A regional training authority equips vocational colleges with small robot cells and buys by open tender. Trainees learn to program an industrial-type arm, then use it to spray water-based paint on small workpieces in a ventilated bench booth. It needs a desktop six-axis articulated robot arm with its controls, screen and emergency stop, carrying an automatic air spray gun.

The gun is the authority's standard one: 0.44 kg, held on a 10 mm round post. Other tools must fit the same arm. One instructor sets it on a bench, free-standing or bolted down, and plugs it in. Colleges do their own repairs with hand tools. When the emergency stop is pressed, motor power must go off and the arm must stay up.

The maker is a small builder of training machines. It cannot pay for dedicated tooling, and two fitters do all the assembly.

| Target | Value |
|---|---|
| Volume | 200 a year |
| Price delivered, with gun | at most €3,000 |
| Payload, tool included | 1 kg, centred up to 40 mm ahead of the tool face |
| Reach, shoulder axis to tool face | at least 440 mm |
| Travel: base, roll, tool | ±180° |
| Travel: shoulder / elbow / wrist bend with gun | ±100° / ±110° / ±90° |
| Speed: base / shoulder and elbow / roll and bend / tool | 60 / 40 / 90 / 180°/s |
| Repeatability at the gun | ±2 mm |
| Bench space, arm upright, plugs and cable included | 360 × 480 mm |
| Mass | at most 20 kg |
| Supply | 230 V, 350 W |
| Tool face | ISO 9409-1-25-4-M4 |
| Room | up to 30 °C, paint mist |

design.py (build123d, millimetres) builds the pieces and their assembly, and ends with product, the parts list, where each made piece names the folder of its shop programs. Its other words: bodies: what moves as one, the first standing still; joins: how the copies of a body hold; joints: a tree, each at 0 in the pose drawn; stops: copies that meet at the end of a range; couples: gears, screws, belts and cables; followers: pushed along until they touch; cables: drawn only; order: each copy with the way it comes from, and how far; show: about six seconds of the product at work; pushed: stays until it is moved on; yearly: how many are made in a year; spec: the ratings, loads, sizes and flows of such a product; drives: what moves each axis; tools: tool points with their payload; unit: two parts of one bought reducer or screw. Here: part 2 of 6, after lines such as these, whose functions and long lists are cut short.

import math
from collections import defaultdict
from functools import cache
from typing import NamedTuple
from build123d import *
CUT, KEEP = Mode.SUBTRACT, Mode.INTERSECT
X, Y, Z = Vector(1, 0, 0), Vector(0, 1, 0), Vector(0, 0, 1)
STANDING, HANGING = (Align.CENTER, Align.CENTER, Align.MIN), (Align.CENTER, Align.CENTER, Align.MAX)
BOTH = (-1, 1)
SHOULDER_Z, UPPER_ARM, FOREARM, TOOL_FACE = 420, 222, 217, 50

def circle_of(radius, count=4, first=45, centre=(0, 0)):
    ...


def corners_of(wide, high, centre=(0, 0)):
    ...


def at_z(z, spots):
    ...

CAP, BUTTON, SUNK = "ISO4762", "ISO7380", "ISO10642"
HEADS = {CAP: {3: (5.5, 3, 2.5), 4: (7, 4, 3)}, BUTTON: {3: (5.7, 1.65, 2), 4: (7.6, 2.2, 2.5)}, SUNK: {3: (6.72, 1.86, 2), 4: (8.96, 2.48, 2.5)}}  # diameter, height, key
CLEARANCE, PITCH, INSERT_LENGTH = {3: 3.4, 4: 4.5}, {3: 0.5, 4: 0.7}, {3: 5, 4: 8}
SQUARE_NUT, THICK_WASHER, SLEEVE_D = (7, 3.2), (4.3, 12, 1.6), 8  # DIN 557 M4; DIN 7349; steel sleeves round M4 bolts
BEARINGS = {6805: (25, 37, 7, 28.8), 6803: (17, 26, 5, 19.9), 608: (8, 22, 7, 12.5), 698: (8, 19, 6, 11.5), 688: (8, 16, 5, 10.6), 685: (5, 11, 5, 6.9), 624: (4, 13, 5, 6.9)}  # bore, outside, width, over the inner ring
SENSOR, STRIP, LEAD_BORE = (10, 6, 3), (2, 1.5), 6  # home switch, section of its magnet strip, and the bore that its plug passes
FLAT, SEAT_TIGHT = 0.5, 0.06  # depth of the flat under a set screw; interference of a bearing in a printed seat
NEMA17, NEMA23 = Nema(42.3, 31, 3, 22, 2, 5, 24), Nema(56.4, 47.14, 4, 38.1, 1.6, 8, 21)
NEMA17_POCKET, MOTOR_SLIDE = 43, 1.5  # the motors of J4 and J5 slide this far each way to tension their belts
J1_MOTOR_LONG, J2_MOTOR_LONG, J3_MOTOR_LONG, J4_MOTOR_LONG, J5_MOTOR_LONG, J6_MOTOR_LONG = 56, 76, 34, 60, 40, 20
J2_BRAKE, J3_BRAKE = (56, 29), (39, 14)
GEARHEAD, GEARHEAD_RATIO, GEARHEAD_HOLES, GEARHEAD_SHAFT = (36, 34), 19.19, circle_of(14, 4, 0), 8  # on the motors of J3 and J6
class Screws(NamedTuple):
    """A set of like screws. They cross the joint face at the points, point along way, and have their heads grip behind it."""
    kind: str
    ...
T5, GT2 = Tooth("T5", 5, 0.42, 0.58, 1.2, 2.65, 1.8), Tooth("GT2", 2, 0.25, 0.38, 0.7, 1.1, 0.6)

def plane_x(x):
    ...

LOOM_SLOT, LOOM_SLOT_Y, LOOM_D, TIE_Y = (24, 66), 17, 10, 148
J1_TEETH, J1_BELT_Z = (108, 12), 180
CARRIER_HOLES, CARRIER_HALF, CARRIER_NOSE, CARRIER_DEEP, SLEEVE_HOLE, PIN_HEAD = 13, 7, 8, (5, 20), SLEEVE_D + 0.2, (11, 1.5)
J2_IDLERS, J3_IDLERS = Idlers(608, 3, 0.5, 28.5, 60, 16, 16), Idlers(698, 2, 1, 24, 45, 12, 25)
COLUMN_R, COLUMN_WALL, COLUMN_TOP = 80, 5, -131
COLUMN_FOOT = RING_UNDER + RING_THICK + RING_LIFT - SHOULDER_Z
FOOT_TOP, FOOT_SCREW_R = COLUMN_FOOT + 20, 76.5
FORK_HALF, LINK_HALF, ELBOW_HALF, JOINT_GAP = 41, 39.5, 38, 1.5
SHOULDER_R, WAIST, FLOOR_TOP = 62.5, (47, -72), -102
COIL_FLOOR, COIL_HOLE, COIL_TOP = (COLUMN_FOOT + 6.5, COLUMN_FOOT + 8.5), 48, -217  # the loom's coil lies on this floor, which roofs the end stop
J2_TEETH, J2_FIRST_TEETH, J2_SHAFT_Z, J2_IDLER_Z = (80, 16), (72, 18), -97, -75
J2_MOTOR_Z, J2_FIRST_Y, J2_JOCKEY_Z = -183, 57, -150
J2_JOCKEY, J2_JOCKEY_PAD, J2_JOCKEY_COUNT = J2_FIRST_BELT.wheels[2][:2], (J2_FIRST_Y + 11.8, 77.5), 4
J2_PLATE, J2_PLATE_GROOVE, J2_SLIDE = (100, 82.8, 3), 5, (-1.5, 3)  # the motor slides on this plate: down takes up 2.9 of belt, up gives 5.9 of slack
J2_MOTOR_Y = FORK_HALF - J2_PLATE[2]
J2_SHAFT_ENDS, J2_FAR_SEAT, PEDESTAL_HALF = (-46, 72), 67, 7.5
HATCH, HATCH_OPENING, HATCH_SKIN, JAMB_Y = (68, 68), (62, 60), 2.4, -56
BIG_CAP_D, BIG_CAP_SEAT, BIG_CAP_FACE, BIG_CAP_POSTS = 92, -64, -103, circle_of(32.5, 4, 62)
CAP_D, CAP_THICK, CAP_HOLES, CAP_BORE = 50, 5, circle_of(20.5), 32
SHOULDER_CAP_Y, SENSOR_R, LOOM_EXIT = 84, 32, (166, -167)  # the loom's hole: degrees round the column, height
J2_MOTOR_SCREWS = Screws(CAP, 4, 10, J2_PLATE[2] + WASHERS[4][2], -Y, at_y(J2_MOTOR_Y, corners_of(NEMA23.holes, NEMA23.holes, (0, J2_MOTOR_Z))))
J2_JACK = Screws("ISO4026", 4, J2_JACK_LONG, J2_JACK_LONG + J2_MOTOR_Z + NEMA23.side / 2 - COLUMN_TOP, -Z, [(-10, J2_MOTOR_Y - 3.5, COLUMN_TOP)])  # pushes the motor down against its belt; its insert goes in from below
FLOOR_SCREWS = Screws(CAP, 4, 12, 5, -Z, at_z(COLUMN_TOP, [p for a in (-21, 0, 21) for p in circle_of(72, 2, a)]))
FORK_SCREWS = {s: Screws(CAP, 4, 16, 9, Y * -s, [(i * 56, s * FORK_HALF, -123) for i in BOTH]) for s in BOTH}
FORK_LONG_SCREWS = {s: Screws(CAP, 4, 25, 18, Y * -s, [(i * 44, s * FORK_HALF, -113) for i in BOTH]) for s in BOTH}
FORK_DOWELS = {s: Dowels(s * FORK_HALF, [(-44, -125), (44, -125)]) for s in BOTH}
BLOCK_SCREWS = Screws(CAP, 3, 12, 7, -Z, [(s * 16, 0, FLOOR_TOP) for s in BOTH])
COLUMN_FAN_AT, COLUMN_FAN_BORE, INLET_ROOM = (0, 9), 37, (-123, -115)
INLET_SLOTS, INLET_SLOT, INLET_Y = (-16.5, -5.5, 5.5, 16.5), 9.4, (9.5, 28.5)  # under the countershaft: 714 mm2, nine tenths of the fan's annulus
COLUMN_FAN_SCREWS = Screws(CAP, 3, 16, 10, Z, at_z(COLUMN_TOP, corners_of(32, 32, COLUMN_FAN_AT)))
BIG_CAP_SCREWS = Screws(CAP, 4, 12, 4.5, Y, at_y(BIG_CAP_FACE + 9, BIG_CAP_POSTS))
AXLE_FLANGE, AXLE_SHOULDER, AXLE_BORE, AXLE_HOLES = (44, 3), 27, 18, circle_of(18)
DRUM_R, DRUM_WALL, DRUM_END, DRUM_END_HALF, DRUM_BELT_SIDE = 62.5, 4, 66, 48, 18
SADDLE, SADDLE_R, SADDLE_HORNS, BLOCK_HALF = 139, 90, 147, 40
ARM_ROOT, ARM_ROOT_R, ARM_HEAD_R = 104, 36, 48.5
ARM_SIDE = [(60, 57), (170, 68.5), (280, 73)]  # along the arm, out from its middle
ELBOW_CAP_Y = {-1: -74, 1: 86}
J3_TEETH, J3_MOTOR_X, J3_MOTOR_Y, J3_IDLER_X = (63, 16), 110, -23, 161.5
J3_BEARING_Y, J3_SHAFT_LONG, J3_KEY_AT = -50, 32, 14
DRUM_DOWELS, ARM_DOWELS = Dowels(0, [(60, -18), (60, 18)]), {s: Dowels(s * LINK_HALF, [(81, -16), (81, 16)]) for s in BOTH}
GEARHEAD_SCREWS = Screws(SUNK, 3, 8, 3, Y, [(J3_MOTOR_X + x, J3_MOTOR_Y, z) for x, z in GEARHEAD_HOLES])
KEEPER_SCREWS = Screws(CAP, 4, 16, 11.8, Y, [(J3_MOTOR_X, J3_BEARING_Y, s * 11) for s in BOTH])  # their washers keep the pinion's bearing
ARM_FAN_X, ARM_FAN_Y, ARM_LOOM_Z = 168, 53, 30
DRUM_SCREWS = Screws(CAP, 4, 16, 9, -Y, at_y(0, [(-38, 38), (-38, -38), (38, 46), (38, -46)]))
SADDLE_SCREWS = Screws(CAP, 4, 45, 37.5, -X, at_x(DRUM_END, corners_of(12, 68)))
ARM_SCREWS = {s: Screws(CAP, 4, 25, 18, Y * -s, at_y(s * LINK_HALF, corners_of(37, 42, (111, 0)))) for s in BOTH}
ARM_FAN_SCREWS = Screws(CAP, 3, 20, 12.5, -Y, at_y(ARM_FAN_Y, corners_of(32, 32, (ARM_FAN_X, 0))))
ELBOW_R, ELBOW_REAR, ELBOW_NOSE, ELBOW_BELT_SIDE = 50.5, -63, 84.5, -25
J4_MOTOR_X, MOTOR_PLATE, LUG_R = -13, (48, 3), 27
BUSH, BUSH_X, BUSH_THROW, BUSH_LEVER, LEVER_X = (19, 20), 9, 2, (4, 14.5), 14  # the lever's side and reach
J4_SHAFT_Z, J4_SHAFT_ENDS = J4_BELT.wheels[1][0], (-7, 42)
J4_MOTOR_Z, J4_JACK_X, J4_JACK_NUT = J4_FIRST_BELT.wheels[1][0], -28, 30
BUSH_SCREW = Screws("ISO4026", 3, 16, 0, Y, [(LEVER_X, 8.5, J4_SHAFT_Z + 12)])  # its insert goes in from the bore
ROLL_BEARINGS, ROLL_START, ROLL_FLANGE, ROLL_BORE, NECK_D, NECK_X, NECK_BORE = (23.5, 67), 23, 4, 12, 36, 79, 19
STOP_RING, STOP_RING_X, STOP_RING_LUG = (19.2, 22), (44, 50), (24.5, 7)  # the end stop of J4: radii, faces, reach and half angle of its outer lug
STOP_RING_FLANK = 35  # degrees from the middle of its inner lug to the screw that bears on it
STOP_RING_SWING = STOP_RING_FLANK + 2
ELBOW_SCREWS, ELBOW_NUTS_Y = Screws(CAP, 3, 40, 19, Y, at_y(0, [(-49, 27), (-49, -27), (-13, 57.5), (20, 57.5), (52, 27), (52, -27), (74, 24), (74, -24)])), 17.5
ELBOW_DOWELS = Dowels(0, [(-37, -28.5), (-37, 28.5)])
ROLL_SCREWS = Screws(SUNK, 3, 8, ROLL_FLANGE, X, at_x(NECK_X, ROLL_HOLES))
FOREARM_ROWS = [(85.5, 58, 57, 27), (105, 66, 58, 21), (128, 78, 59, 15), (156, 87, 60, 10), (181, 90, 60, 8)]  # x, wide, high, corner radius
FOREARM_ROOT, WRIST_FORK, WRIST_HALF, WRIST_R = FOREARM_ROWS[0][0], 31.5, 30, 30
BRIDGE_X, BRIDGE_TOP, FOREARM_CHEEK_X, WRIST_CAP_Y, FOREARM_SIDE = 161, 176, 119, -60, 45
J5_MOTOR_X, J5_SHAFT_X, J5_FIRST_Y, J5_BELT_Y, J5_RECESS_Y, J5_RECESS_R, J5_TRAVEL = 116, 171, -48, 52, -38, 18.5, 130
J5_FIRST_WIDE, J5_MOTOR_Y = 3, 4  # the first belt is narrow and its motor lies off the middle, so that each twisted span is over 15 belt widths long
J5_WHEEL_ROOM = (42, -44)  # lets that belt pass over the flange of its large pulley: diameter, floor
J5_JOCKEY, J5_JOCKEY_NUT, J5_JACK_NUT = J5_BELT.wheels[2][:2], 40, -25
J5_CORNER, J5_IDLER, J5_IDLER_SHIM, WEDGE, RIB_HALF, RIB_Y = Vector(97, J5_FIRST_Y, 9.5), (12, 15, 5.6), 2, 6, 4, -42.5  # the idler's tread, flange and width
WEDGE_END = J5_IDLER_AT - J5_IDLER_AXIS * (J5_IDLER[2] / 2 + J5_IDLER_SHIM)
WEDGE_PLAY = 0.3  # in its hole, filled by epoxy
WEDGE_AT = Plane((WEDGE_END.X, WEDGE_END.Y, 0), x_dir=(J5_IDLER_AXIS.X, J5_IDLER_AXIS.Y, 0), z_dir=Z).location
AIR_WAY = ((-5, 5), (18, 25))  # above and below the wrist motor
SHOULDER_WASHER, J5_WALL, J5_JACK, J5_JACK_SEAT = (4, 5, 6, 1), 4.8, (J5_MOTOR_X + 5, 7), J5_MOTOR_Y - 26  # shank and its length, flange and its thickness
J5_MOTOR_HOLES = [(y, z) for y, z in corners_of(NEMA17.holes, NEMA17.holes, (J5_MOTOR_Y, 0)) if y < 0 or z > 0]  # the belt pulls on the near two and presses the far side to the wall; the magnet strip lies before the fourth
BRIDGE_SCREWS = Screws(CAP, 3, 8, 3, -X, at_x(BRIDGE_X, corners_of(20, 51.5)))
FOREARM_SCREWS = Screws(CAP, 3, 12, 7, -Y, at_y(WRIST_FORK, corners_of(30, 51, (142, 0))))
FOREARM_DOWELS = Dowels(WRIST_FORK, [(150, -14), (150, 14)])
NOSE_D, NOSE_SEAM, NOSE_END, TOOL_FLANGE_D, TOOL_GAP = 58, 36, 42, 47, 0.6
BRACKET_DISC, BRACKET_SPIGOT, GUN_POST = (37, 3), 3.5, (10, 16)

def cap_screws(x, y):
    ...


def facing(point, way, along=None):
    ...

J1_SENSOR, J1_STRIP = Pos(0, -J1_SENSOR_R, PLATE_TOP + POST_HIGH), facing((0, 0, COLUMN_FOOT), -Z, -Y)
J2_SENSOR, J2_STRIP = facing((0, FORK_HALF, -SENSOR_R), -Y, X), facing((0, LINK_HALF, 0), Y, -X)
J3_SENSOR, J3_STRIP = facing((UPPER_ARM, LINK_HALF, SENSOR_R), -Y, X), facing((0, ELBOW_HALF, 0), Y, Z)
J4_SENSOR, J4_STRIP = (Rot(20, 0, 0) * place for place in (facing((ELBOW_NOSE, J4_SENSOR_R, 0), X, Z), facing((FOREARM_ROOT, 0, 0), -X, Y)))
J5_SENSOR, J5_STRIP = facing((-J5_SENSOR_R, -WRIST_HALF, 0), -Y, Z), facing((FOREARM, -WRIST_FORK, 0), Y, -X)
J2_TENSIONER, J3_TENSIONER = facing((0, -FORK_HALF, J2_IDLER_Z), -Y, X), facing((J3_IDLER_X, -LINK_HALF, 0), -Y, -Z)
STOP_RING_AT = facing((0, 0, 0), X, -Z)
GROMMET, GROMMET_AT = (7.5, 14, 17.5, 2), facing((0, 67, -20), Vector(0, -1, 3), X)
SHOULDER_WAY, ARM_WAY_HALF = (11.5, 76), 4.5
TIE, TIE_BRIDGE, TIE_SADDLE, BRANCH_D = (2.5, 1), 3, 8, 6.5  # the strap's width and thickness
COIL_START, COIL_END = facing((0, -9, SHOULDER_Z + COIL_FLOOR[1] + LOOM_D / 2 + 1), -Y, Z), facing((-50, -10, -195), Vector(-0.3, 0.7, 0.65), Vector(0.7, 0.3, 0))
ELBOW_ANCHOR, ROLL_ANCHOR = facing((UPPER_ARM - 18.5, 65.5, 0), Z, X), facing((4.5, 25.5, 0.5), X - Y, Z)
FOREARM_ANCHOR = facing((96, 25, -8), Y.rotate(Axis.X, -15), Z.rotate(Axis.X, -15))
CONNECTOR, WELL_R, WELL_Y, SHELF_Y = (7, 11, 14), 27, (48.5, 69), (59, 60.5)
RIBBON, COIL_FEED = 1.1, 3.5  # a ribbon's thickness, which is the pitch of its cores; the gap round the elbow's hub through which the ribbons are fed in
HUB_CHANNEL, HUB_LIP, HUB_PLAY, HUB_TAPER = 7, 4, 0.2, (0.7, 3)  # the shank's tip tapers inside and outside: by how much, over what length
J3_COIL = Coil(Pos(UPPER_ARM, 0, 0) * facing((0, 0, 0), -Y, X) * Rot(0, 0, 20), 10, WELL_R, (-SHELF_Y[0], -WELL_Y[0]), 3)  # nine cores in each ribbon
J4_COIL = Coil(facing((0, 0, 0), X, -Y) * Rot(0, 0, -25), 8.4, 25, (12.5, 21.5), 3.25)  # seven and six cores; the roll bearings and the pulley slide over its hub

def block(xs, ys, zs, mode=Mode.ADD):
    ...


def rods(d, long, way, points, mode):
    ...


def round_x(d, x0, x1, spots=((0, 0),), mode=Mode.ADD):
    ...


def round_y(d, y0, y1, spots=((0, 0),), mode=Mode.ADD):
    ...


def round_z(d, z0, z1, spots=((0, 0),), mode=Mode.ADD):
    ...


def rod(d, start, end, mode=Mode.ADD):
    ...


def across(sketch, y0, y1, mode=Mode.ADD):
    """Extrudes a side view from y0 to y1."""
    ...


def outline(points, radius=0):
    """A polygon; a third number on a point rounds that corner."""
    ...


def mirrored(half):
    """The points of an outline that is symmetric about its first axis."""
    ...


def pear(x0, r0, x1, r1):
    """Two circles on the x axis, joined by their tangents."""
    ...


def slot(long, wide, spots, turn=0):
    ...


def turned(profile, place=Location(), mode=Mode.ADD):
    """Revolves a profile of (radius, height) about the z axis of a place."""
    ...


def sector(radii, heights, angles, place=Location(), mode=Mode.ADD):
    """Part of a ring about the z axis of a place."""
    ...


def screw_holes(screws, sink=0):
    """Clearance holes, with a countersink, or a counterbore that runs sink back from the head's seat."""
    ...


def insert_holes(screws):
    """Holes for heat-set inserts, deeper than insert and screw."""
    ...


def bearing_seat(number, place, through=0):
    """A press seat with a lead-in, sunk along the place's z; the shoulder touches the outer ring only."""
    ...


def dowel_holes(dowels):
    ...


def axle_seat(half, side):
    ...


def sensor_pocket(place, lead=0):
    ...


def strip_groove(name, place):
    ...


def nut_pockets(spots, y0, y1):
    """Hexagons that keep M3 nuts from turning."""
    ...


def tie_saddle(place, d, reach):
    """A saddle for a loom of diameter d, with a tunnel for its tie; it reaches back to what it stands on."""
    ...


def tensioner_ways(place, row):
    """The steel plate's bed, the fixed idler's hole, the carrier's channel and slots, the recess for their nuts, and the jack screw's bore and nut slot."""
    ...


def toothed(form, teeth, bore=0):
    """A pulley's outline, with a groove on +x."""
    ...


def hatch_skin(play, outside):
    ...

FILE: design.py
def make_column():
    inside, rim, teeth = COLUMN_R - COLUMN_WALL, T5.radius(J1_TEETH[0]) - T5.land, (COLUMN_FOOT + 2, COLUMN_FOOT + 17)
    edge = J2_PLATE[0] / 2
    with BuildPart() as column:
        turned([(58, COLUMN_FOOT), (rim + 2, COLUMN_FOOT), (rim + 2, teeth[0]), (82, teeth[0]), (82, teeth[1]), (rim, teeth[1]), (rim, FOOT_TOP, 2.5), (COLUMN_R, FOOT_TOP),
                (COLUMN_R, COLUMN_TOP - 0.5), (COLUMN_R - 0.5, COLUMN_TOP), (66.5, COLUMN_TOP), (66, COLUMN_TOP - 0.5), (66, COLUMN_TOP - 10), (inside, COLUMN_TOP - 21),
                (inside, FOOT_TOP + 12), (70, FOOT_TOP + 8), (70, COIL_FLOOR[1]), (COIL_HOLE / 2, COIL_FLOOR[1], 1), (COIL_HOLE / 2, COIL_FLOOR[0]), (58, COIL_FLOOR[0])])
        extrude(Pos(0, 0, COLUMN_FOOT) * outline([(3, 46), (12, 59), (-12, 59), (-3, 46)]), amount=COIL_FLOOR[0] - COLUMN_FOOT, dir=Z)  # this lug throws the stop toggle over
        for s in BOTH:  # two posts, grooved for the edges of the shoulder motor's plate
            post = [(edge - J2_PLATE_GROOVE, J2_MOTOR_Y - 4), (69, J2_MOTOR_Y - 4), (59, FORK_HALF + 9), (edge - J2_PLATE_GROOVE, FORK_HALF + 4)]
            extrude(Pos(0, 0, COIL_TOP) * outline([(s * x, y) for x, y in post]), amount=COLUMN_TOP - COIL_TOP, dir=Z)
        half = J2_PLATE[2] / 2 + 0.1
        groove = outline(mirrored([(0, half + 1.5), (1.5, half), (J2_PLATE[1] + 0.2, half)]))
        extrude(facing((0, J2_MOTOR_Y + J2_PLATE[2] / 2, COLUMN_TOP), X, -Z) * groove, amount=edge + 0.2, both=True, mode=CUT)
        block((-33, 33), (FORK_HALF, J2_FAR_SEAT), (COLUMN_TOP - 21, COLUMN_TOP), CUT)  # the first belt's way
        block((J2_JOCKEY[0] - 6, J2_JOCKEY[0] + 6), (J2_JOCKEY_PAD[0], 75), (J2_JOCKEY_Z - 6, COLUMN_TOP - 8))  # pad for its idler
        block((J2_JOCKEY[0] - 7, J2_JOCKEY[0] + 7), (FORK_HALF, J2_JOCKEY_PAD[0]), (J2_JOCKEY_Z, COLUMN_TOP), CUT)
        round_y(CLEARANCE[4], FORK_HALF, COLUMN_R, [J2_JOCKEY], CUT)
        round_y(9.5, J2_JOCKEY_PAD[1], COLUMN_R + 1, [J2_JOCKEY], CUT)
        screw_holes(J2_MOTOR_SCREWS, 45)
        for s in BOTH:  # jambs that the hatch's hooks catch behind
            block((s * HATCH_OPENING[0] / 2, s * 51), (JAMB_Y, JAMB_Y - 3), (COIL_TOP + 4, J2_MOTOR_Z + 14))
        add(hatch_skin(0.5, COLUMN_R + 1), mode=CUT)
        across(outline([corners_of(*HATCH_OPENING, (0, J2_MOTOR_Z))[k] for k in (0, 1, 3, 2)], 4), -55, -90, CUT)
        block((-8, 8), (-55, -90), (J2_MOTOR_Z, J2_MOTOR_Z + 35), CUT)  # lets the motor's socket pass
        with Locations(Rot(0, 0, LOOM_EXIT[0])):
            round_x(18, 60, 90, [(0, LOOM_EXIT[1])], CUT)
        tie_saddle(COIL_END, LOOM_D, 26)
        round_z(CLEARANCE[4], COLUMN_FOOT, FOOT_TOP + 7.5, circle_of(FOOT_SCREW_R), CUT)
        with PolarLocations(FOOT_SCREW_R, 4, 45):  # nut slots
            block((-4.3, 8), (-3.6, 3.6), (FOOT_TOP, FOOT_TOP + 3.6), CUT)
        insert_holes(FLOOR_SCREWS)
        strip_groove("Base magnet strip", J1_STRIP)
        extrude(Pos(0, 0, teeth[0]) * toothed(T5, J1_TEETH[0], 162), amount=teeth[1] - teeth[0])
    return column.part


def make_hatch():
    edge = HATCH_OPENING[0] / 2 - 0.3
    with BuildPart() as hatch:
        add(hatch_skin(0, COLUMN_R))
        for s in BOTH:  # hooks that reach 0.7 behind the jambs; their steep backs let go when the hatch is prised at its seam
            hook = outline([(s * x, y) for x, y in [(edge, -72.5), (edge, JAMB_Y + 0.1), (edge + 1, JAMB_Y + 0.7), (edge + 1, JAMB_Y + 1.4), (edge - 0.3, JAMB_Y + 4.5), (edge - 1.4, JAMB_Y + 4.5), (edge - 1.4, -72.5)]])
            extrude(Pos(0, 0, J2_MOTOR_Z) * hook, amount=6, both=True)
    return hatch.part


def make_shoulder_floor():
    with BuildPart() as floor:
        across(outline([(-82, COLUMN_TOP), (82, COLUMN_TOP), (82, COLUMN_TOP + 5), (38, FLOOR_TOP, 40), (-38, FLOOR_TOP, 40), (-82, COLUMN_TOP + 5)]), -FORK_HALF, FORK_HALF)
        turned([(0, COLUMN_TOP), (COLUMN_R - 0.5, COLUMN_TOP), (COLUMN_R, COLUMN_TOP + 0.5), (COLUMN_R, COLUMN_TOP + 8, 5), (56, FLOOR_TOP + 1), (0, FLOOR_TOP + 1)], mode=KEEP)
        round_y(37, -FORK_HALF, -10.5, [(0, J2_SHAFT_Z)], CUT)  # room for the pinion, and for the belt to pass over its flange
        round_y(13, -10.5, 0, [(0, J2_SHAFT_Z)], CUT)
        round_z(COLUMN_FAN_BORE, COLUMN_TOP, INLET_ROOM[0], [COLUMN_FAN_AT], CUT)  # the fan draws through the slots above and blows on the motor
        block([s * (INLET_SLOTS[-1] + INLET_SLOT / 2) for s in BOTH], (-PEDESTAL_HALF, INLET_Y[1]), INLET_ROOM, CUT)
        for x in INLET_SLOTS:
            block((x - INLET_SLOT / 2, x + INLET_SLOT / 2), INLET_Y, (INLET_ROOM[1], FLOOR_TOP), CUT)
        rods(CLEARANCE[4], FLOOR_TOP - COLUMN_TOP, Z, J2_JACK.points, CUT)
        rods(J2_JACK.d + 1, INSERT_LENGTH[4], Z, J2_JACK.points, CUT)
        insert_holes(COLUMN_FAN_SCREWS)
        block((-11.2, 11.2), (-PEDESTAL_HALF - 0.2, PEDESTAL_HALF + 0.2), (FLOOR_TOP - 6, FLOOR_TOP), CUT)  # locates the bearing block
        for s in BOTH:  # vents over the motor, and a small slot beside the screws
            block((s * 45, s * 52), (-9, 9), (COLUMN_TOP, FLOOR_TOP), CUT)
            block((s * 59, s * 61.5), (20, 26), (COLUMN_TOP + 11, FLOOR_TOP), CUT)
            insert_holes(FORK_SCREWS[s])
            insert_holes(FORK_LONG_SCREWS[s])
            dowel_holes(FORK_DOWELS[s])
        screw_holes(FLOOR_SCREWS, 20)
        insert_holes(BLOCK_SCREWS)
    return floor.part


def make_bearing_block():
    with BuildPart() as pedestal:
        half = [(11, FLOOR_TOP - 5.8), (11, FLOOR_TOP), (21, FLOOR_TOP), (21, FLOOR_TOP + 9, 2), (8, J2_SHAFT_Z + 12, 6)]
        across(outline(half + [(-p[0], *p[1:]) for p in half[::-1]]), -PEDESTAL_HALF, PEDESTAL_HALF)
        bearing_seat(688, facing((0, -PEDESTAL_HALF, J2_SHAFT_Z), Y), 10)
        extrude(Pos(0, 0, FLOOR_TOP + BLOCK_SCREWS.grip) * slot(16.4, 6.4, [(s * 21, 0) for s in BOTH]), amount=12, mode=CUT)
        screw_holes(BLOCK_SCREWS)
    return pedestal.part


@cache
def shoulder_skin():
    """The far cheek's outside: the column's cylinder, domed at the top and cut to a waisted side view."""
    neck, foot = circle_of(SHOULDER_R, 1, -22)[0], (72, COLUMN_TOP - 4)
    with BuildSketch() as side:
        with BuildLine():
            ThreePointArc(neck, (0, SHOULDER_R), (-neck[0], neck[1]))
            for s in BOTH:
                Spline([(s * x, z) for x, z in (neck, WAIST, (60, -110), foot)], tangents=[(s * neck[1], -neck[0]), (s * 0.45, -1)])
            Line(foot, (-foot[0], foot[1]))
        make_face()
    with BuildPart() as cheek:
        turned([(0, COLUMN_TOP - 2), (COLUMN_R, COLUMN_TOP - 2), (COLUMN_R, 52, 22), (50, 72), (0, 72)], Rot(0, 0, -90))
        across(side.sketch, 25, 90, KEEP)
        fillet([e for e in cheek.edges() if e.bounding_box().min.Y > 26 and e.bounding_box().size.Z > 0.01 and side.sketch.wire().distance_to((e.position_at(0.5).X, e.position_at(0.5).Z, 0)) < 0.01], 5)
        block((-90, 90), (FORK_HALF, 90), (COLUMN_TOP, 80), KEEP)
        for x, _, z in FORK_SCREWS[1].points:  # small slots above the lower screws
            block((x - 3, x + 3), (51, 90), (z + 5, z + 7.5), CUT)
    return cheek.part


def make_shoulder_near_cheek():
    with BuildPart() as cheek:
        add(shoulder_skin().mirror(Plane.XZ))
        round_y(BIG_CAP_D + 1.2, BIG_CAP_SEAT, -90, mode=CUT)
        fillet([e for e in cheek.edges(Select.LAST) if e.geom_type not in (GeomType.LINE, GeomType.CIRCLE)], 0.5)
        round_y(11, BIG_CAP_SEAT, BIG_CAP_SCREWS.points[0][1], BIG_CAP_POSTS)  # posts under the cap
        insert_holes(BIG_CAP_SCREWS)
        bearing_seat(6805, facing((0, -FORK_HALF, 0), -Y), 30)
        bearing_seat(688, facing((0, -FORK_HALF, J2_SHAFT_Z), -Y))
        tensioner_ways(J2_TENSIONER, J2_IDLERS)
        screw_holes(FORK_SCREWS[-1], 30)
        screw_holes(FORK_LONG_SCREWS[-1], 30)
        dowel_holes(FORK_DOWELS[-1])
        round_y(5, -62, -90, [(-24, -54), (24, -54), (0, 56)], CUT)
        block((-3.5, 3.5), (-72, -90), (-117.5, -114.5), CUT)
    return cheek.part


def make_shoulder_far_cheek():
    with BuildPart() as cheek:
        add(shoulder_skin())
        block((-30, 30), (78.5, 90), (COLUMN_TOP, 80), CUT)
        turned([(0, 70), (31, 70), (CAP_D / 2 + 0.5, SHOULDER_CAP_Y), (0, SHOULDER_CAP_Y)], facing((0, 0, 0), Y))
        bearing_seat(6805, facing((0, FORK_HALF, 0), Y), 2)
        insert_holes(cap_screws(0, SHOULDER_CAP_Y))
        block((-SHOULDER_WAY[0], SHOULDER_WAY[0]), (50, SHOULDER_WAY[1]), (-53, 0), CUT)  # the loom's way from its window to the axle
        with Locations(GROMMET_AT):
            Box(2 * SHOULDER_WAY[0] + 2, 21, GROMMET[3])
            Cylinder(GROMMET[1] / 2, GROMMET[3], mode=CUT)
        round_y(CAP_BORE, 50, 90, mode=CUT)
        across(outline([(-13, -54), (9, -54), (9, -37), (-13, -37)], 3), 58, 90, CUT)
        across(Pos(0, J2_SHAFT_Z) * Rot(0, 0, -90) * pear(0, 38, 40, 31), FORK_HALF, J2_FAR_SEAT, CUT)  # room for the first stage's pulley
        bearing_seat(688, facing((0, J2_FAR_SEAT, J2_SHAFT_Z), Y), 20)
        sensor_pocket(J2_SENSOR, 12)
        screw_holes(FORK_SCREWS[1], 30)
        screw_holes(FORK_LONG_SCREWS[1], 30)
        dowel_holes(FORK_DOWELS[1])
        round_y(6.5, 66, 90, corners_of(52, 54), CUT)
        round_y(5, 66, 90, [(26, -54), (0, 56)], CUT)
        block((-3.5, 3.5), (72, 90), (-117.5, -114.5), CUT)
    return cheek.part


def make_shoulder_cap():
    r, high = BIG_CAP_D / 2, BIG_CAP_SEAT - BIG_CAP_FACE
    with BuildPart() as cap:
        turned([(0, 0.8), (26, 0.8), (26.8, 0), (r, 0, 7), (r, high - 0.2), (r - 2.4, high - 0.2), (r - 2.4, 3.2, 4), (0, 3.2)], facing((0, BIG_CAP_FACE, 0), Y))
        round_y(14, BIG_CAP_FACE + 2, BIG_CAP_FACE + 11, BIG_CAP_POSTS)
        round_y(11.4, BIG_CAP_FACE + 9, BIG_CAP_FACE + 11, BIG_CAP_POSTS, CUT)
        screw_holes(BIG_CAP_SCREWS, 6)
    return cap.part


def make_joint_cap():
    with BuildPart() as cap:
        spigot = CAP_BORE / 2 - 0.2
        turned([(0, 2), (14, 2), (14, -1.5), (spigot - 0.4, -1.5), (spigot, -1.1), (spigot, 0), (CAP_D / 2, 0), (CAP_D / 2, CAP_THICK - 1), (CAP_D / 2 - 0.8, CAP_THICK), (0, CAP_THICK)])
        screw_holes(Screws(CAP, 3, 6, 2, -Z, at_z(0, CAP_HOLES)), 4)
    return cap.part


def make_idler_carrier():
    """Slides in the cheek's channel, behind the steel plate, and pushes the sleeve of the idler's bolt, which is at the origin"""
    with BuildPart() as carrier:
        block((-CARRIER_HOLES - 5, CARRIER_NOSE), (-CARRIER_HALF, CARRIER_HALF), CARRIER_DEEP)
        chamfer(carrier.edges().filter_by(Axis.Z), 0.8)
        round_z(SLEEVE_HOLE, *CARRIER_DEEP, mode=CUT)
        round_z(5, CARRIER_DEEP[1], CARRIER_DEEP[1] - 10, [(-CARRIER_HOLES, 0)], CUT)
    return carrier.part


# ================================================================ upper arm
def drum_outline(inset, end):
    """The drum, drawn out along tangents to the face that the arm block stands on."""
    corner = Vector(end, DRUM_END_HALF - inset + (DRUM_END - end) / 4)
    touch = circle_of(DRUM_R - inset, 1, math.degrees(math.atan2(corner.Y, corner.X) + math.acos((DRUM_R - inset) / corner.length)))[0]
    with BuildSketch() as shape:
        with BuildLine():
            ThreePointArc(touch, (inset - DRUM_R, 0), (touch[0], -touch[1]))
            Polyline((touch[0], -touch[1]), (corner.X, -corner.Y), corner, touch)
        make_face()
    return shape.sketch


def drum_shell(side, wide):
    """What both halves share: a hollow shell with screw bosses, an axle seat and half of the tenon."""
    across(drum_outline(0, DRUM_END), side * 0.4, side * wide)
    across(drum_outline(0.4, DRUM_END), 0, side * 0.4)
    round_y(118, 0, side * LINK_HALF)
    across(drum_outline(DRUM_WALL, DRUM_END - 11), 0, side * (wide - DRUM_WALL), CUT)
    round_y(108, 0, side * (LINK_HALF - DRUM_WALL), mode=CUT)
    round_y(52, side * (LINK_HALF - 10), side * LINK_HALF)
    round_y(13, 0, side * (wide - 1), [(x, z) for x, _, z in DRUM_SCREWS.points])
    for turn in (60, 120, 180, 240, 300):  # ribs from the hub to the rim
        with Locations(Rot(0, turn, 0)):
            block((24, 58.8), (side * (LINK_HALF - 10), side * (LINK_HALF - 1)), (-1.5, 1.5))
    block((DRUM_END, DRUM_END + 3), (0, side * 12), (-10, 10))
    axle_seat(LINK_HALF, side)
    insert_holes(SADDLE_SCREWS)
    dowel_holes(DRUM_DOWELS)


def make_drum_belt_half():
    with BuildPart() as drum:
        drum_shell(-1, DRUM_BELT_SIDE)
        insert_holes(DRUM_SCREWS)
        across(toothed(T5, J2_TEETH[0], 116), -DRUM_BELT_SIDE, -LINK_HALF)
    return drum.part


def make_drum_plain_half():
    with BuildPart() as drum:
        drum_shell(1, LINK_HALF)
        screw_holes(DRUM_SCREWS, 35)
        round_y(24, 20, LINK_HALF, mode=CUT)
        rod(13, (50, 13, ARM_LOOM_Z - 3), (DRUM_END + 4, 20, ARM_LOOM_Z + 1), CUT)  # the loom's way into the block
        strip_groove("Arm magnet strip", J2_STRIP)
    return drum.part


def elbow_motor_pocket(y0, y1):
    across(Pos(J3_MOTOR_X, 0) * Rot(0, 0, 45) * motor_outline(NEMA17_POCKET), y0, y1, CUT)


def motor_outline(side, slide=0):
    with BuildSketch() as shape:
        Rectangle(side + 2 * slide, side)
        chamfer(shape.vertices(), 4.5 if side < 50 else 3)
    return shape.sketch


def make_arm_block():
    with BuildPart() as arm:
        across(outline(mirrored([(DRUM_END, DRUM_END_HALF + 0.5), (102, BLOCK_HALF - 1.5, 70), (SADDLE_HORNS, BLOCK_HALF)])), -LINK_HALF, LINK_HALF)
        round_z(2 * SADDLE_R, -DRUM_END_HALF, DRUM_END_HALF, [(SADDLE + SADDLE_R, 0)], CUT)  # the saddle, which the roll motor swings through
        for s in BOTH:  # scoops that the elbow's nose swings into
            slope = Vector(-3, 0, 2 * s).normalized()
            axis = Vector(104, 0, s * BLOCK_HALF) + Vector(2, 0, 3 * s).normalized() * 48
            rod(96, axis - slope * 60, axis + slope * 20, CUT)
            across(slot(18, 5, [(J3_MOTOR_X + 17, s * 21)], s * 52), J3_MOTOR_Y + 8, -J3_MOTOR_Y - 8, CUT)  # vents from the motor
            insert_holes(ARM_SCREWS[s])
            dowel_holes(ARM_DOWELS[s])
        block((DRUM_END, DRUM_END + 3.4), (-12.2, 12.2), (-10.2, 10.2), CUT)
        elbow_motor_pocket(J3_MOTOR_Y + GEARHEAD[1] - 1, LINK_HALF)
        block((J3_MOTOR_X, SADDLE), (34, LINK_HALF), (-6, 6), CUT)  # room for the motor's socket
        block((J3_MOTOR_X, SADDLE - 1.7), (J3_MOTOR_Y + 8, LINK_HALF), (-16, 16), CUT)  # leads the fan's air along the motor to the vents
        round_y(GEARHEAD[0] + 0.4, J3_MOTOR_Y, LINK_HALF, [(J3_MOTOR_X, 0)], CUT)
        round_y(46, J3_MOTOR_Y + 8, J3_MOTOR_Y + GEARHEAD[1], [(J3_MOTOR_X, 0)], CUT)
        round_y(NEMA17.pilot + 0.3, J3_MOTOR_Y, -LINK_HALF, [(J3_MOTOR_X, 0)], CUT)
        across(pear(J3_MOTOR_X, 18.5, SADDLE + 10, 12), J3_MOTOR_Y - 3, -LINK_HALF, CUT)  # the belt's way
        screw_holes(GEARHEAD_SCREWS)
        screw_holes(SADDLE_SCREWS)
        extrude(Plane.YZ.offset(DRUM_END + SADDLE_SCREWS.grip) * slot(20, 8, [(y, math.copysign(BLOCK_HALF, z)) for _, y, z in SADDLE_SCREWS.points], 90), amount=20, mode=CUT)
        way = outline([(DRUM_END, 12), (70, 12), (98, 28), (116, 28), (116, LINK_HALF), (92, LINK_HALF), (92, 38), (70, 25), (DRUM_END, 25)])
        extrude(Pos(0, 0, ARM_LOOM_Z + 0.5) * way, amount=4.5, both=True, mode=CUT)  # the loom's way past the motor into the far cheek
        block((104, 116), (30, LINK_HALF), (0, ARM_LOOM_Z), CUT)
    return arm.part


@cache
def arm_skin():
    """The far cheek's outside: a pear that thickens toward the elbow, its edge rounded."""
    with BuildPart() as cheek:
        with BuildSketch():
            with BuildLine():
                ThreePointArc(ARM_SIDE)
                Polyline(ARM_SIDE[-1], (ARM_SIDE[-1][0], LINK_HALF), (ARM_SIDE[0][0], LINK_HALF), ARM_SIDE[0])
            make_face()
        extrude(amount=60, both=True)
        across(pear(ARM_ROOT, ARM_ROOT_R, UPPER_ARM, ARM_HEAD_R), 30, 90, KEEP)
        fillet([e for e in cheek.edges() if e.bounding_box().min.Y > 50], 8)
    return cheek.part


def make_arm_near_cheek():
    with BuildPart() as cheek:
        add(arm_skin().mirror(Plane.XZ))
        round_y(CAP_D, -60, ELBOW_CAP_Y[-1], [(UPPER_ARM, 0)])
        bearing_seat(6805, facing((UPPER_ARM, -LINK_HALF, 0), -Y), 40)
        insert_holes(cap_screws(UPPER_ARM, ELBOW_CAP_Y[-1]))
        round_y(35, -LINK_HALF, J3_BEARING_Y, [(J3_MOTOR_X, 0)], CUT)  # room for the pinion's hub
        bearing_seat(688, facing((J3_MOTOR_X, J3_BEARING_Y, 0), -Y))
        screw_holes(KEEPER_SCREWS, 6)
        screw_holes(ARM_SCREWS[-1], 15)
        dowel_holes(ARM_DOWELS[-1])
        tensioner_ways(J3_TENSIONER, J3_IDLERS)
    return cheek.part


def duct_outline(play):
    start = SADDLE_HORNS + 0.4 - play
    return outline([(start, -23 - play), (194 + play, -23 - play), (194 + play, 37 + play), (start, 37 + play)], 2)

def make_arm_far_cheek():
    with BuildPart() as cheek:
        add(arm_skin())
        turned([(0, 66), (32, 66), (28, ELBOW_CAP_Y[1], 2), (0, ELBOW_CAP_Y[1])], facing((UPPER_ARM, 0, 0), Y))
        bearing_seat(6805, facing((UPPER_ARM, LINK_HALF, 0), Y), 45)
        insert_holes(cap_screws(UPPER_ARM, ELBOW_CAP_Y[1]))
        motor_end = J3_MOTOR_Y + GEARHEAD[1] + J3_MOTOR_LONG
        elbow_motor_pocket(LINK_HALF, motor_end + 0.5)  # rooms for motor, brake, fan and loom
        round_y(J3_BRAKE[0] + 1.5, LINK_HALF, motor_end + J3_BRAKE[1] + 0.5, [(J3_MOTOR_X, 0)], CUT)
        block((J3_MOTOR_X, ARM_FAN_X), (LINK_HALF, 55), (-13, 13), CUT)
        block((ARM_FAN_X - 20.3, ARM_FAN_X + 20.3), (LINK_HALF, ARM_FAN_Y + 10), (-20.3, 20.3), CUT)
        across(slot(108, 2 * ARM_WAY_HALF, [(150, ARM_LOOM_Z)]), LINK_HALF, 54, CUT)
        block((140, 194), (LINK_HALF, ARM_FAN_Y - 1), (10, ARM_LOOM_Z), CUT)
        block((170, 204), (LINK_HALF, 64), (22.5, ARM_LOOM_Z + ARM_WAY_HALF), CUT)
        across(outline([(191, 24), (202, 34), (UPPER_ARM, WELL_R - 1), (UPPER_ARM - 5, -5)]), SHELF_Y[1], WELL_Y[1] - 1, CUT)
        turned([(0, WELL_Y[0]), (WELL_R, WELL_Y[0]), (WELL_R, WELL_Y[1]), (0, WELL_Y[1] + WELL_R)], facing((UPPER_ARM, 0, 0), Y), CUT)  # the well for the elbow's coil and the connectors
        sector((J3_COIL.hub + COIL_FEED, WELL_R + 0.5), [-y for y in SHELF_Y[::-1]], (-185, 90), J3_COIL.place)  # a shelf parts the two, and the coil's outer end comes up through its gap
        tie_saddle(ELBOW_ANCHOR, BRANCH_D, 10)
        block((200, UPPER_ARM), (LINK_HALF, LINK_HALF + 3), (SENSOR_R - 1.5, SENSOR_R + 1.5), CUT)
        sensor_pocket(J3_SENSOR)
        across(duct_outline(0.2), LINK_HALF, LINK_HALF + 2, CUT)
        for k in range(-3, 4):  # grille
            across(slot(24 if abs(k) == 3 else 34, 2.2, [(ARM_FAN_X, 4.4 * k)]), ARM_FAN_Y, 80, CUT)
        screw_holes(ARM_FAN_SCREWS, 8)
        screw_holes(ARM_SCREWS[1], 15)
        dowel_holes(ARM_DOWELS[1])
    return cheek.part


def make_duct_lid():
    """Closes the fan's duct and holds the fan against the grille"""
    with BuildPart() as lid:
        across(duct_outline(0), LINK_HALF, LINK_HALF + 2)
        round_y(8, LINK_HALF, ARM_FAN_Y, [(x, z) for x, _, z in ARM_FAN_SCREWS.points])
        insert_holes(ARM_FAN_SCREWS)
    return lid.part


# ================================================================ elbow
@cache
def elbow_housing():
    plate, lean = MOTOR_PLATE[0] / 2 + 0.1, Rot(0, 0, -math.degrees(math.atan2(BUSH_THROW, J4_SHAFT_Z)))
    (_, seat, wide, _), nut, lever = BEARINGS[6803], SQUARE_NUT[0] / 2 + 0.1, BUSH_SCREW.points[0][1]
    with BuildPart() as elbow:
        for x, *section in [(28, 2 * ELBOW_HALF - 0.2, 83, 5), (56, 73, 69, 14), (ELBOW_NOSE, 66, 59, 20)]:  # the nose
            with BuildSketch(Plane.YZ.offset(x)):
                RectangleRounded(*section)
        loft()
        fillet(elbow.edges().group_by(Axis.X)[-1], 1.5)
        round_y(2 * ELBOW_R, -ELBOW_HALF, ELBOW_HALF)
        with BuildPart() as hood:  # blends the front lug into the nose, round the window of the output belt
            across(outline([(20, 20), (20, 54), (78, 29), (78, 20)]), -17, 17)
            fillet([e for e in hood.edges() if e.length > 60], 4)
        with BuildPart() as rear:
            across(outline(mirrored([(ELBOW_REAR, 32, 9), (-42, 33, 20), (-22, 44)])), ELBOW_BELT_SIDE, ELBOW_HALF - 1)
            fillet([e for e in rear.edges().group_by(Axis.Y)[-1] if e.center().X < -23], 6)
        for x0, x1 in ((-22, -2), (10, 29)):  # lugs on each side of the countershaft's pulley
            turned([(0, x0), (LUG_R, x0, 7 if x0 < 0 else 2), (LUG_R, x1, 2 if x0 < 0 else 7), (0, x1)], facing((0, 0, J4_SHAFT_Z), X, -Z))
        block((ELBOW_REAR, 68), (ELBOW_BELT_SIDE, -50), (-80, 80), CUT)  # clears the J3 belt and its idlers
        round_y(2 * ELBOW_R, ELBOW_BELT_SIDE, -27.5)
        round_y(92, ELBOW_BELT_SIDE, -ELBOW_HALF)
        extrude(plane_x(J4_MOTOR_X) * motor_outline(NEMA17_POCKET, MOTOR_SLIDE), amount=-60, mode=CUT)
        turned([(0, J4_JACK_NUT + 6), (5.5, J4_JACK_NUT + 6, 2), (5.5, 60), (0, 60)], Pos(J4_JACK_X, 0), CUT)  # scoop for the screw that pushes the motor down against its belt
        round_z(CLEARANCE[4], 0, 60, [(J4_JACK_X, 0)], CUT)
        block((J4_JACK_X - nut, J4_JACK_X + nut), (-nut, nut), (J4_JACK_NUT - SQUARE_NUT[1] - 0.2, J4_JACK_NUT), CUT)
        block((J4_MOTOR_X - 0.1, J4_MOTOR_X + MOTOR_PLATE[1] + 0.1), (-plate, plate), (-plate - MOTOR_SLIDE, plate + MOTOR_SLIDE), CUT)
        block((J4_MOTOR_X, 10), (-20, 20), (-20.5, 20.5), CUT)
        round_x(2 * J4_COIL.wall, *J4_COIL.room, mode=CUT)  # the roll coil's room, walled off from the first belt
        round_x(NEMA17.shaft + 2 * MOTOR_SLIDE + 1, J4_MOTOR_X, J4_COIL.room[0], mode=CUT)
        extrude(plane_x(-2) * (lean * pear(0, 16, J4_SHAFT_Z, LUG_R + 0.8)), amount=12, dir=X, mode=CUT)
        round_x(20, J4_SHAFT_ENDS[0] - 1, 0, [(BUSH_THROW / 2, J4_SHAFT_Z)], CUT)
        round_x(BUSH[0], BUSH_X, BUSH_X + BUSH[1], [(0, J4_SHAFT_Z)], CUT)
        block([LEVER_X + s * (BUSH_LEVER[0] / 2 + 0.2) for s in BOTH], (-lever, lever), (J4_SHAFT_Z, J4_SHAFT_Z + BUSH_LEVER[1] + 0.7), CUT)  # the bush's lever swings 25 degrees each way
        extrude(plane_x(BUSH_X + BUSH[1]) * (lean * pear(0, 25.5, J4_SHAFT_Z + 3, 10.5)), amount=13.5, dir=X, mode=CUT)
        round_x(2 * STOP_RING[0], 40, STOP_RING_X[1] + 1, mode=CUT)
        groove, swing = (STOP_RING_X[0] - 0.15, STOP_RING_X[1] + 0.15), STOP_RING_LUG[1] + STOP_RING_SWING
        round_x(2 * STOP_RING[1] + 0.3, *groove, mode=CUT)
        sector((STOP_RING[0], STOP_RING_LUG[0] + 0.3), groove, (-swing, swing), STOP_RING_AT, CUT)
        round_x(seat - 3, ROLL_BEARINGS[0] - 2, ELBOW_NOSE, mode=CUT)  # a shoulder outside each roll bearing; toward each other both seats are open
        for x in ROLL_BEARINGS:
            round_x(seat - SEAT_TIGHT, x, x + wide, mode=CUT)
        round_x(seat + 2, ROLL_BEARINGS[0] + wide, ROLL_BEARINGS[1], mode=CUT)
        round_x(NECK_D + 2, NECK_X - ROLL_FLANGE - 0.6, ELBOW_NOSE, mode=CUT)
        for s in BOTH:
            axle_seat(ELBOW_HALF, s)
    return elbow.part


def elbow_half(side):
    add(elbow_housing())
    block((-80, 100), (0, side * 50), (-80, 80), KEEP)
    dowel_holes(ELBOW_DOWELS)


def make_elbow_belt_half():
    with BuildPart() as half:
        elbow_half(-1)
        screw_holes(ELBOW_SCREWS, 25)
        across(toothed(T5, J3_TEETH[0], 91), -27.5, -ELBOW_HALF)
    return half.part


def make_elbow_plain_half():
    with BuildPart() as half:
        elbow_half(1)
        bolts = [(x, z) for x, _, z in ELBOW_SCREWS.points]
        round_y(CLEARANCE[3], 0, ELBOW_NUTS_Y, bolts, CUT)
        nut_pockets(bolts, ELBOW_NUTS_Y, ELBOW_HALF)
        for d, end in ((BUSH_SCREW.d + 1, BUSH_SCREW.points[0][1] + INSERT_LENGTH[3]), (CLEARANCE[3], ELBOW_HALF)):
            round_y(d, 0, end, [(x, z) for x, _, z in BUSH_SCREW.points], CUT)
        extrude(outline([(-9, ELBOW_HALF), (9, ELBOW_HALF), (21, 19), (21, 17), (-9, 17)]), amount=8, both=True, mode=CUT)  # the loom's way from the axle to the roll coil
        tie_saddle(ROLL_ANCHOR, BRANCH_D, 9)
        block((ELBOW_REAR - 1, 0), (19, 31.5), (-2.5, 2.5), CUT)  # the roll motor's lead is laid in this channel before the motor
        sensor_pocket(J4_SENSOR, 12)
        block((62, 76), (22, 40), (6, 16), CUT)  # window to the home switch's plug
        rod(LEAD_BORE, (65, 28.5, 11), (9, 30, 2), CUT)
        strip_groove("Arm magnet strip", J3_STRIP)
    return half.part


def make_eccentric_bush():
    """Carries both bearings of the roll countershaft. A set screw pushes its lever, which draws the shaft out against the output belt; then the lug's bolt clamps it"""
    half, middle = BUSH_LEVER[0] / 2, LEVER_X - BUSH_X
    with BuildPart() as bush:
        round_z(BUSH[0], 0, BUSH[1])
        chamfer(bush.edges().filter_by(GeomType.CIRCLE), 0.3)
        block((-half, half), (0, BUSH_LEVER[1]), (middle - half, middle + half))
        for z, way in ((0, Z), (BUSH[1], -Z)):
            bearing_seat(685, facing((BUSH_THROW, 0, z), way), BUSH[1] / 2 - BEARINGS[685][2])
    return bush.part


def make_roll_stop_ring():
    """A screw head on the roll pulley takes it along by its inner lug until its outer lug meets the elbow, two degrees past half a turn either way"""
    wheel = PULLEYS["Pulley GT3 48"]
    with BuildPart() as ring:
        sector((wheel.hub / 2 + 0.2, STOP_RING[0] + 1), STOP_RING_X, (-STOP_RING_FLANK, STOP_RING_FLANK))  # so wide that the screw's push goes straight into the groove's wall
        with Locations(*(Rot(0, 0, s * STOP_RING_FLANK) for s in BOTH)):  # each flank lies along the screw's head
            Box(2 * STOP_RING[1], HEADS[CAP][wheel.screw()][0], STOP_RING_X[1], align=STANDING, mode=CUT)
        sector(STOP_RING, STOP_RING_X, (-150, 150))  # the gap slips over the roll shaft
        sector((STOP_RING[0] + 1, STOP_RING_LUG[0]), STOP_RING_X, (-STOP_RING_LUG[1], STOP_RING_LUG[1]))
    return ring.part


def coil_hub(coil, drum, bore, shank):
    """Its shank is glued in a hollow shaft, whose end is z = 0. The loom is laid in its channel from the side and bedded in neutral silicone, which fixes the coil's inner end"""
    with BuildPart() as hub:
        with BuildSketch() as section:
            Circle(coil.hub)
            Rectangle(coil.hub, coil.hub, align=(Align.MIN, Align.MAX), mode=CUT)
            with Locations((0, HUB_LIP - coil.hub)):
                Circle(HUB_LIP)
            with Locations((coil.hub, 0)):
                SlotCenterToCenter(2 * coil.hub, HUB_CHANNEL, mode=CUT)
            fillet(section.vertices().filter_by_position(Axis.Y, -HUB_CHANNEL / 2 - 0.1, HUB_CHANNEL / 2 + 0.1).sort_by(Axis.X)[-2:], 1.5)
        extrude(amount=max(shank, drum), both=True)
        r, inside, (taper, long) = (bore - HUB_PLAY) / 2, HUB_CHANNEL / 2, HUB_TAPER
        turned([(0, drum), (coil.hub, drum), (coil.hub, 0), (r, 0), (r, long - shank), (r - taper, -shank), (inside + taper, -shank), (inside - taper, 2 * long - shank), (0, 2 * long - shank)], mode=KEEP)
    return hub.part


def make_elbow_coil_hub():
    journal = STUB_AXLE[0][1]
    return coil_hub(J3_COIL, -J3_COIL.room[0] - ELBOW_HALF - journal, AXLE_BORE, journal + AXLE_FLANGE[1] - 0.5)


def make_roll_coil_hub():
    return coil_hub(J4_COIL, ROLL_START - J4_COIL.room[0] - 0.5, ROLL_BORE, ROLL_SHAFT[0][1] - ROLL_SHAFT[-1][1] + 0.5)


def make_motor_plate():
    with BuildPart() as plate:  # NEMA 17 face
        with BuildSketch():
            RectangleRounded(MOTOR_PLATE[0], MOTOR_PLATE[0], 2)
            Circle(NEMA17.pilot / 2 + 0.15, mode=CUT)
            with GridLocations(NEMA17.holes, NEMA17.holes, 2, 2):
                Circle(CLEARANCE[3] / 2, mode=CUT)
        extrude(amount=MOTOR_PLATE[1])
    return plate.part


# ================================================================ forearm and wrist
@cache
def forearm_skin():
    x, wide, high, corner = FOREARM_ROWS[-1]
    with BuildPart() as skin:
        for row in FOREARM_ROWS:
            with BuildSketch(Plane.YZ.offset(row[0])):
                RectangleRounded(*row[1:])
        loft()
        with BuildSketch(Plane.YZ.offset(x)):
            RectangleRounded(wide, high, corner)
        extrude(amount=FOREARM - x)
        revolve(Plane.YZ.offset(FOREARM) * outline([(-wide / 2, 0), (wide / 2, 0), (wide / 2, high / 2, corner), (-wide / 2, high / 2, corner)]), Axis((FOREARM, 0, 0), Y), 180)
        for u, y, v in FOREARM_SCREWS.points:  # swellings round the cheek's screws
            turned([(0, -18), (2, -18), (5.8, -6, 8), (5.8, FOREARM_SCREWS.grip, 1.5), (0, FOREARM_SCREWS.grip)], facing((u, y, v), Y))
    return skin.part


def make_forearm():
    holes, nose, pilot = J5_MOTOR_HOLES, WEDGE + 0.5, NEMA17.pilot / 2 + 0.15
    with BuildPart() as forearm:
        add(forearm_skin())
        block((BRIDGE_X, 260), (-WRIST_FORK, 50), (-40, 40), CUT)
        block((FOREARM_CHEEK_X, 260), (WRIST_FORK, 50), (-40, 40), CUT)
        round_x(NECK_D, NECK_X, FOREARM_ROOT)
        turned([(0, 36), (29.5, 36), (CAP_D / 2, -WRIST_CAP_Y), (0, -WRIST_CAP_Y)], facing((FOREARM, 0, 0), -Y))
        across(pear(112, 13, J5_SHAFT_X, J5_RECESS_R), J5_RECESS_Y, -56, CUT)  # the first belt lies in this recess
        block((92, 111.5), (-27, -50), (-20, 20), CUT)  # room for the idlers
        block((92, 102.5), (6, -30), (-NEMA17.holes / 2, NEMA17.holes / 2), CUT)  # one window for both strands
        rib = outline([(WEDGE_END.X - nose, WEDGE_END.Y + nose, 5), (WEDGE_END.X - nose, WEDGE_END.Y - nose, 5), (110, WEDGE_END.Y - nose, 6), (135, -36), (135, -25), (103, -25), (103, WEDGE_END.Y + nose)])
        extrude(rib, amount=RIB_HALF, both=True)  # its nose stands free, so the endless belt slips round it
        across(outline(mirrored([(110, RIB_HALF), (J5_JACK[0], RIB_HALF), (158, 11.5)])), -30, RIB_Y)  # it widens between the strands, up to the pulley
        for d, floor in ((2 * J5_RECESS_R, J5_RECESS_Y), J5_WHEEL_ROOM):
            round_y(d, floor, -56, [(J5_SHAFT_X, 0)], CUT)
        with Locations(WEDGE_AT * Pos(0, WEDGE_PLAY / 2)):  # the wedge lies on the face that the belt pulls it against
            Box(WEDGE + WEDGE_PLAY, WEDGE + WEDGE_PLAY, 2 * RIB_HALF, mode=CUT)
        turned([(0, NECK_X), (NECK_BORE / 2 + 0.5, NECK_X), (NECK_BORE / 2 + 0.1, NECK_X + 0.4), (NECK_BORE / 2 + 0.1, 85), (15, 89.5), (15, 92), (0, 92)], facing((0, 0, 0), X), CUT)
        turned([(0, 92), (15, 92), (15, 107), (pilot, J5_MOTOR_X - 4), (pilot, J5_MOTOR_X), (0, J5_MOTOR_X)], facing((0, J5_MOTOR_Y, 0), X), CUT)
        extrude(Plane.YZ.offset(J5_MOTOR_X) * Pos(J5_MOTOR_Y, 0) * motor_outline(NEMA17_POCKET, MOTOR_SLIDE), amount=BRIDGE_X - J5_MOTOR_X, mode=CUT)  # NEMA 17 face, slotted
        for wide, spots, back, deep in ((NEMA17.pilot + 0.6, [(J5_MOTOR_Y, 0)], 0, 9), (SHOULDER_WASHER[0] + 0.2, holes, 0, J5_WALL), (SHOULDER_WASHER[2] + 0.6, holes, J5_WALL, 5)):
            extrude(Plane.YZ.offset(J5_MOTOR_X - back) * slot(wide + 2 * MOTOR_SLIDE, wide, spots), amount=-deep, mode=CUT)
        round_x(SHOULDER_WASHER[2] + 0.2, NECK_X, J5_MOTOR_X - J5_WALL, holes, CUT)
        nut_pockets([J5_JACK], J5_MOTOR_Y - NEMA17_POCKET / 2, J5_JACK_SEAT)
        round_y(CLEARANCE[3], J5_JACK_SEAT, -50, [J5_JACK], CUT)
        for s in BOTH:
            block((100, BRIDGE_X), AIR_WAY[0], [s * z for z in AIR_WAY[1]], CUT)
        block((100, 106), AIR_WAY[0], (-20, 20), CUT)
        across(outline([(89, -17), (108, -17), (108, 5), (89, 5)], 4), 6, 50, CUT)  # the loom comes out here
        rod(6, (87.5, 6, -4), (93.5, 17.5, -6.5), CUT)  # a groove takes it past the motor's pulley
        block((104, BRIDGE_X), (J5_MOTOR_Y + 18, WRIST_FORK), (-6, 6), CUT)  # the motor's lead; its plug is in reach while the cheek is off
        tie_saddle(FOREARM_ANCHOR, BRANCH_D, 10.5)
        strip_groove("Roll magnet strip", J4_STRIP)
        strip_groove("Wrist magnet strip", J5_STRIP)
        dowel_holes(FOREARM_DOWELS)
        bearing_seat(6805, facing((FOREARM, -WRIST_FORK, 0), -Y), 25)
        bearing_seat(685, facing((J5_SHAFT_X, J5_RECESS_Y, 0), Y), 2)
        block((FOREARM - 7, FOREARM + 7), (-48, -55), (0, 35), CUT)  # window in the cap's boss
        for x in (132, 158, 197):
            block((x - 3, x + 3), (-33, -35), (25, 35), CUT)
        for screws in (ROLL_SCREWS, BRIDGE_SCREWS, FOREARM_SCREWS, cap_screws(FOREARM, WRIST_CAP_Y)):
            insert_holes(screws)
    return forearm.part


def make_forearm_cheek():
    (x, z), nut, jack_y = J5_JOCKEY, SQUARE_NUT[0] / 2 + 0.1, J5_JOCKEY_NUT - SQUARE_NUT[1] / 2
    with BuildPart() as cheek:
        add(forearm_skin())
        block((FOREARM_CHEEK_X + 0.2, 260), (WRIST_FORK, 50), (-40, 40), KEEP)
        bearing_seat(6805, facing((FOREARM, WRIST_FORK, 0), Y), 10)
        round_y(20, WRIST_FORK, FOREARM_SIDE, [(J5_SHAFT_X, 0)])
        bearing_seat(685, facing((J5_SHAFT_X, FOREARM_SIDE, 0), -Y), 10)
        across(slot(10.5, CLEARANCE[4], [J5_JOCKEY], 90), WRIST_FORK, 50, CUT)  # the idler slides here, its square nut in the groove behind
        block((x - nut, x + nut), (WRIST_FORK, J5_JOCKEY_NUT), (J5_JACK_NUT, z + 6.5), CUT)
        block((x - nut, x + nut), (WRIST_FORK, jack_y + nut), (J5_JACK_NUT, J5_JACK_NUT + SQUARE_NUT[1] + 0.2), CUT)  # a jack screw pushes it from below
        round_z(CLEARANCE[4], z, -35, [(x, jack_y)], CUT)
        round_z(5, 25, 35, [(196, jack_y)], CUT)
        block((133, BRIDGE_X - 3), (WRIST_FORK, WRIST_FORK + 6), (-6, 6), CUT)  # room for the motor's plug and its wires
        screw_holes(FOREARM_SCREWS, 10)
        dowel_holes(FOREARM_DOWELS)
    return cheek.part


def make_forearm_bridge():
    with BuildPart() as bridge:
        across(outline(mirrored([(BRIDGE_X, WRIST_R), (BRIDGE_X + 3, WRIST_R, 2), (BRIDGE_TOP, 8, 8)])), 0.2 - WRIST_FORK, WRIST_FORK - 0.2)
        round_y(6.5, -WRIST_FORK, WRIST_FORK, [(J5_SHAFT_X, 0)], CUT)
        nose = [(0, 0), (NOSE_D / 2 + 1, 0), (NOSE_D / 2 + 1, NOSE_END + 1), (TOOL_FLANGE_D / 2 + 1, TOOL_FACE + 1), (BRACKET_DISC[0] / 2 + 1, TOOL_FACE + 4), (0, TOOL_FACE + 4)]
        for s in BOTH:  # scoops that the wrist's nose swings into, and vents from the motor
            turned(nose, facing((FOREARM, 0, 0), X.rotate(Axis.Y, s * (J5_TRAVEL + 1)), Y), CUT)
            block((BRIDGE_X, BRIDGE_TOP), AIR_WAY[0], [s * z for z in AIR_WAY[1]], CUT)
        extrude(Plane.YZ.offset(BRIDGE_X + BRIDGE_SCREWS.grip) * slot(15, 6.4, [(y, math.copysign(WRIST_R, z)) for _, y, z in BRIDGE_SCREWS.points], 90), amount=12, mode=CUT)
        screw_holes(BRIDGE_SCREWS)
        block((BRIDGE_X, BRIDGE_X + 1.5), (-3, 3), (-WRIST_R, 3 - WRIST_R), CUT)  # a small slot at the seam
    return bridge.part


def rim_notches(spots):
    """Counterbores for M3 heads that open outward."""
    with BuildSketch() as notches:
        for u, v in spots:
            with Locations(Pos(u, v) * Rot(0, 0, math.degrees(math.atan2(v, u))) * Pos(4, 0)):
                SlotOverall(14.3, 6.3)
    return notches.sketch
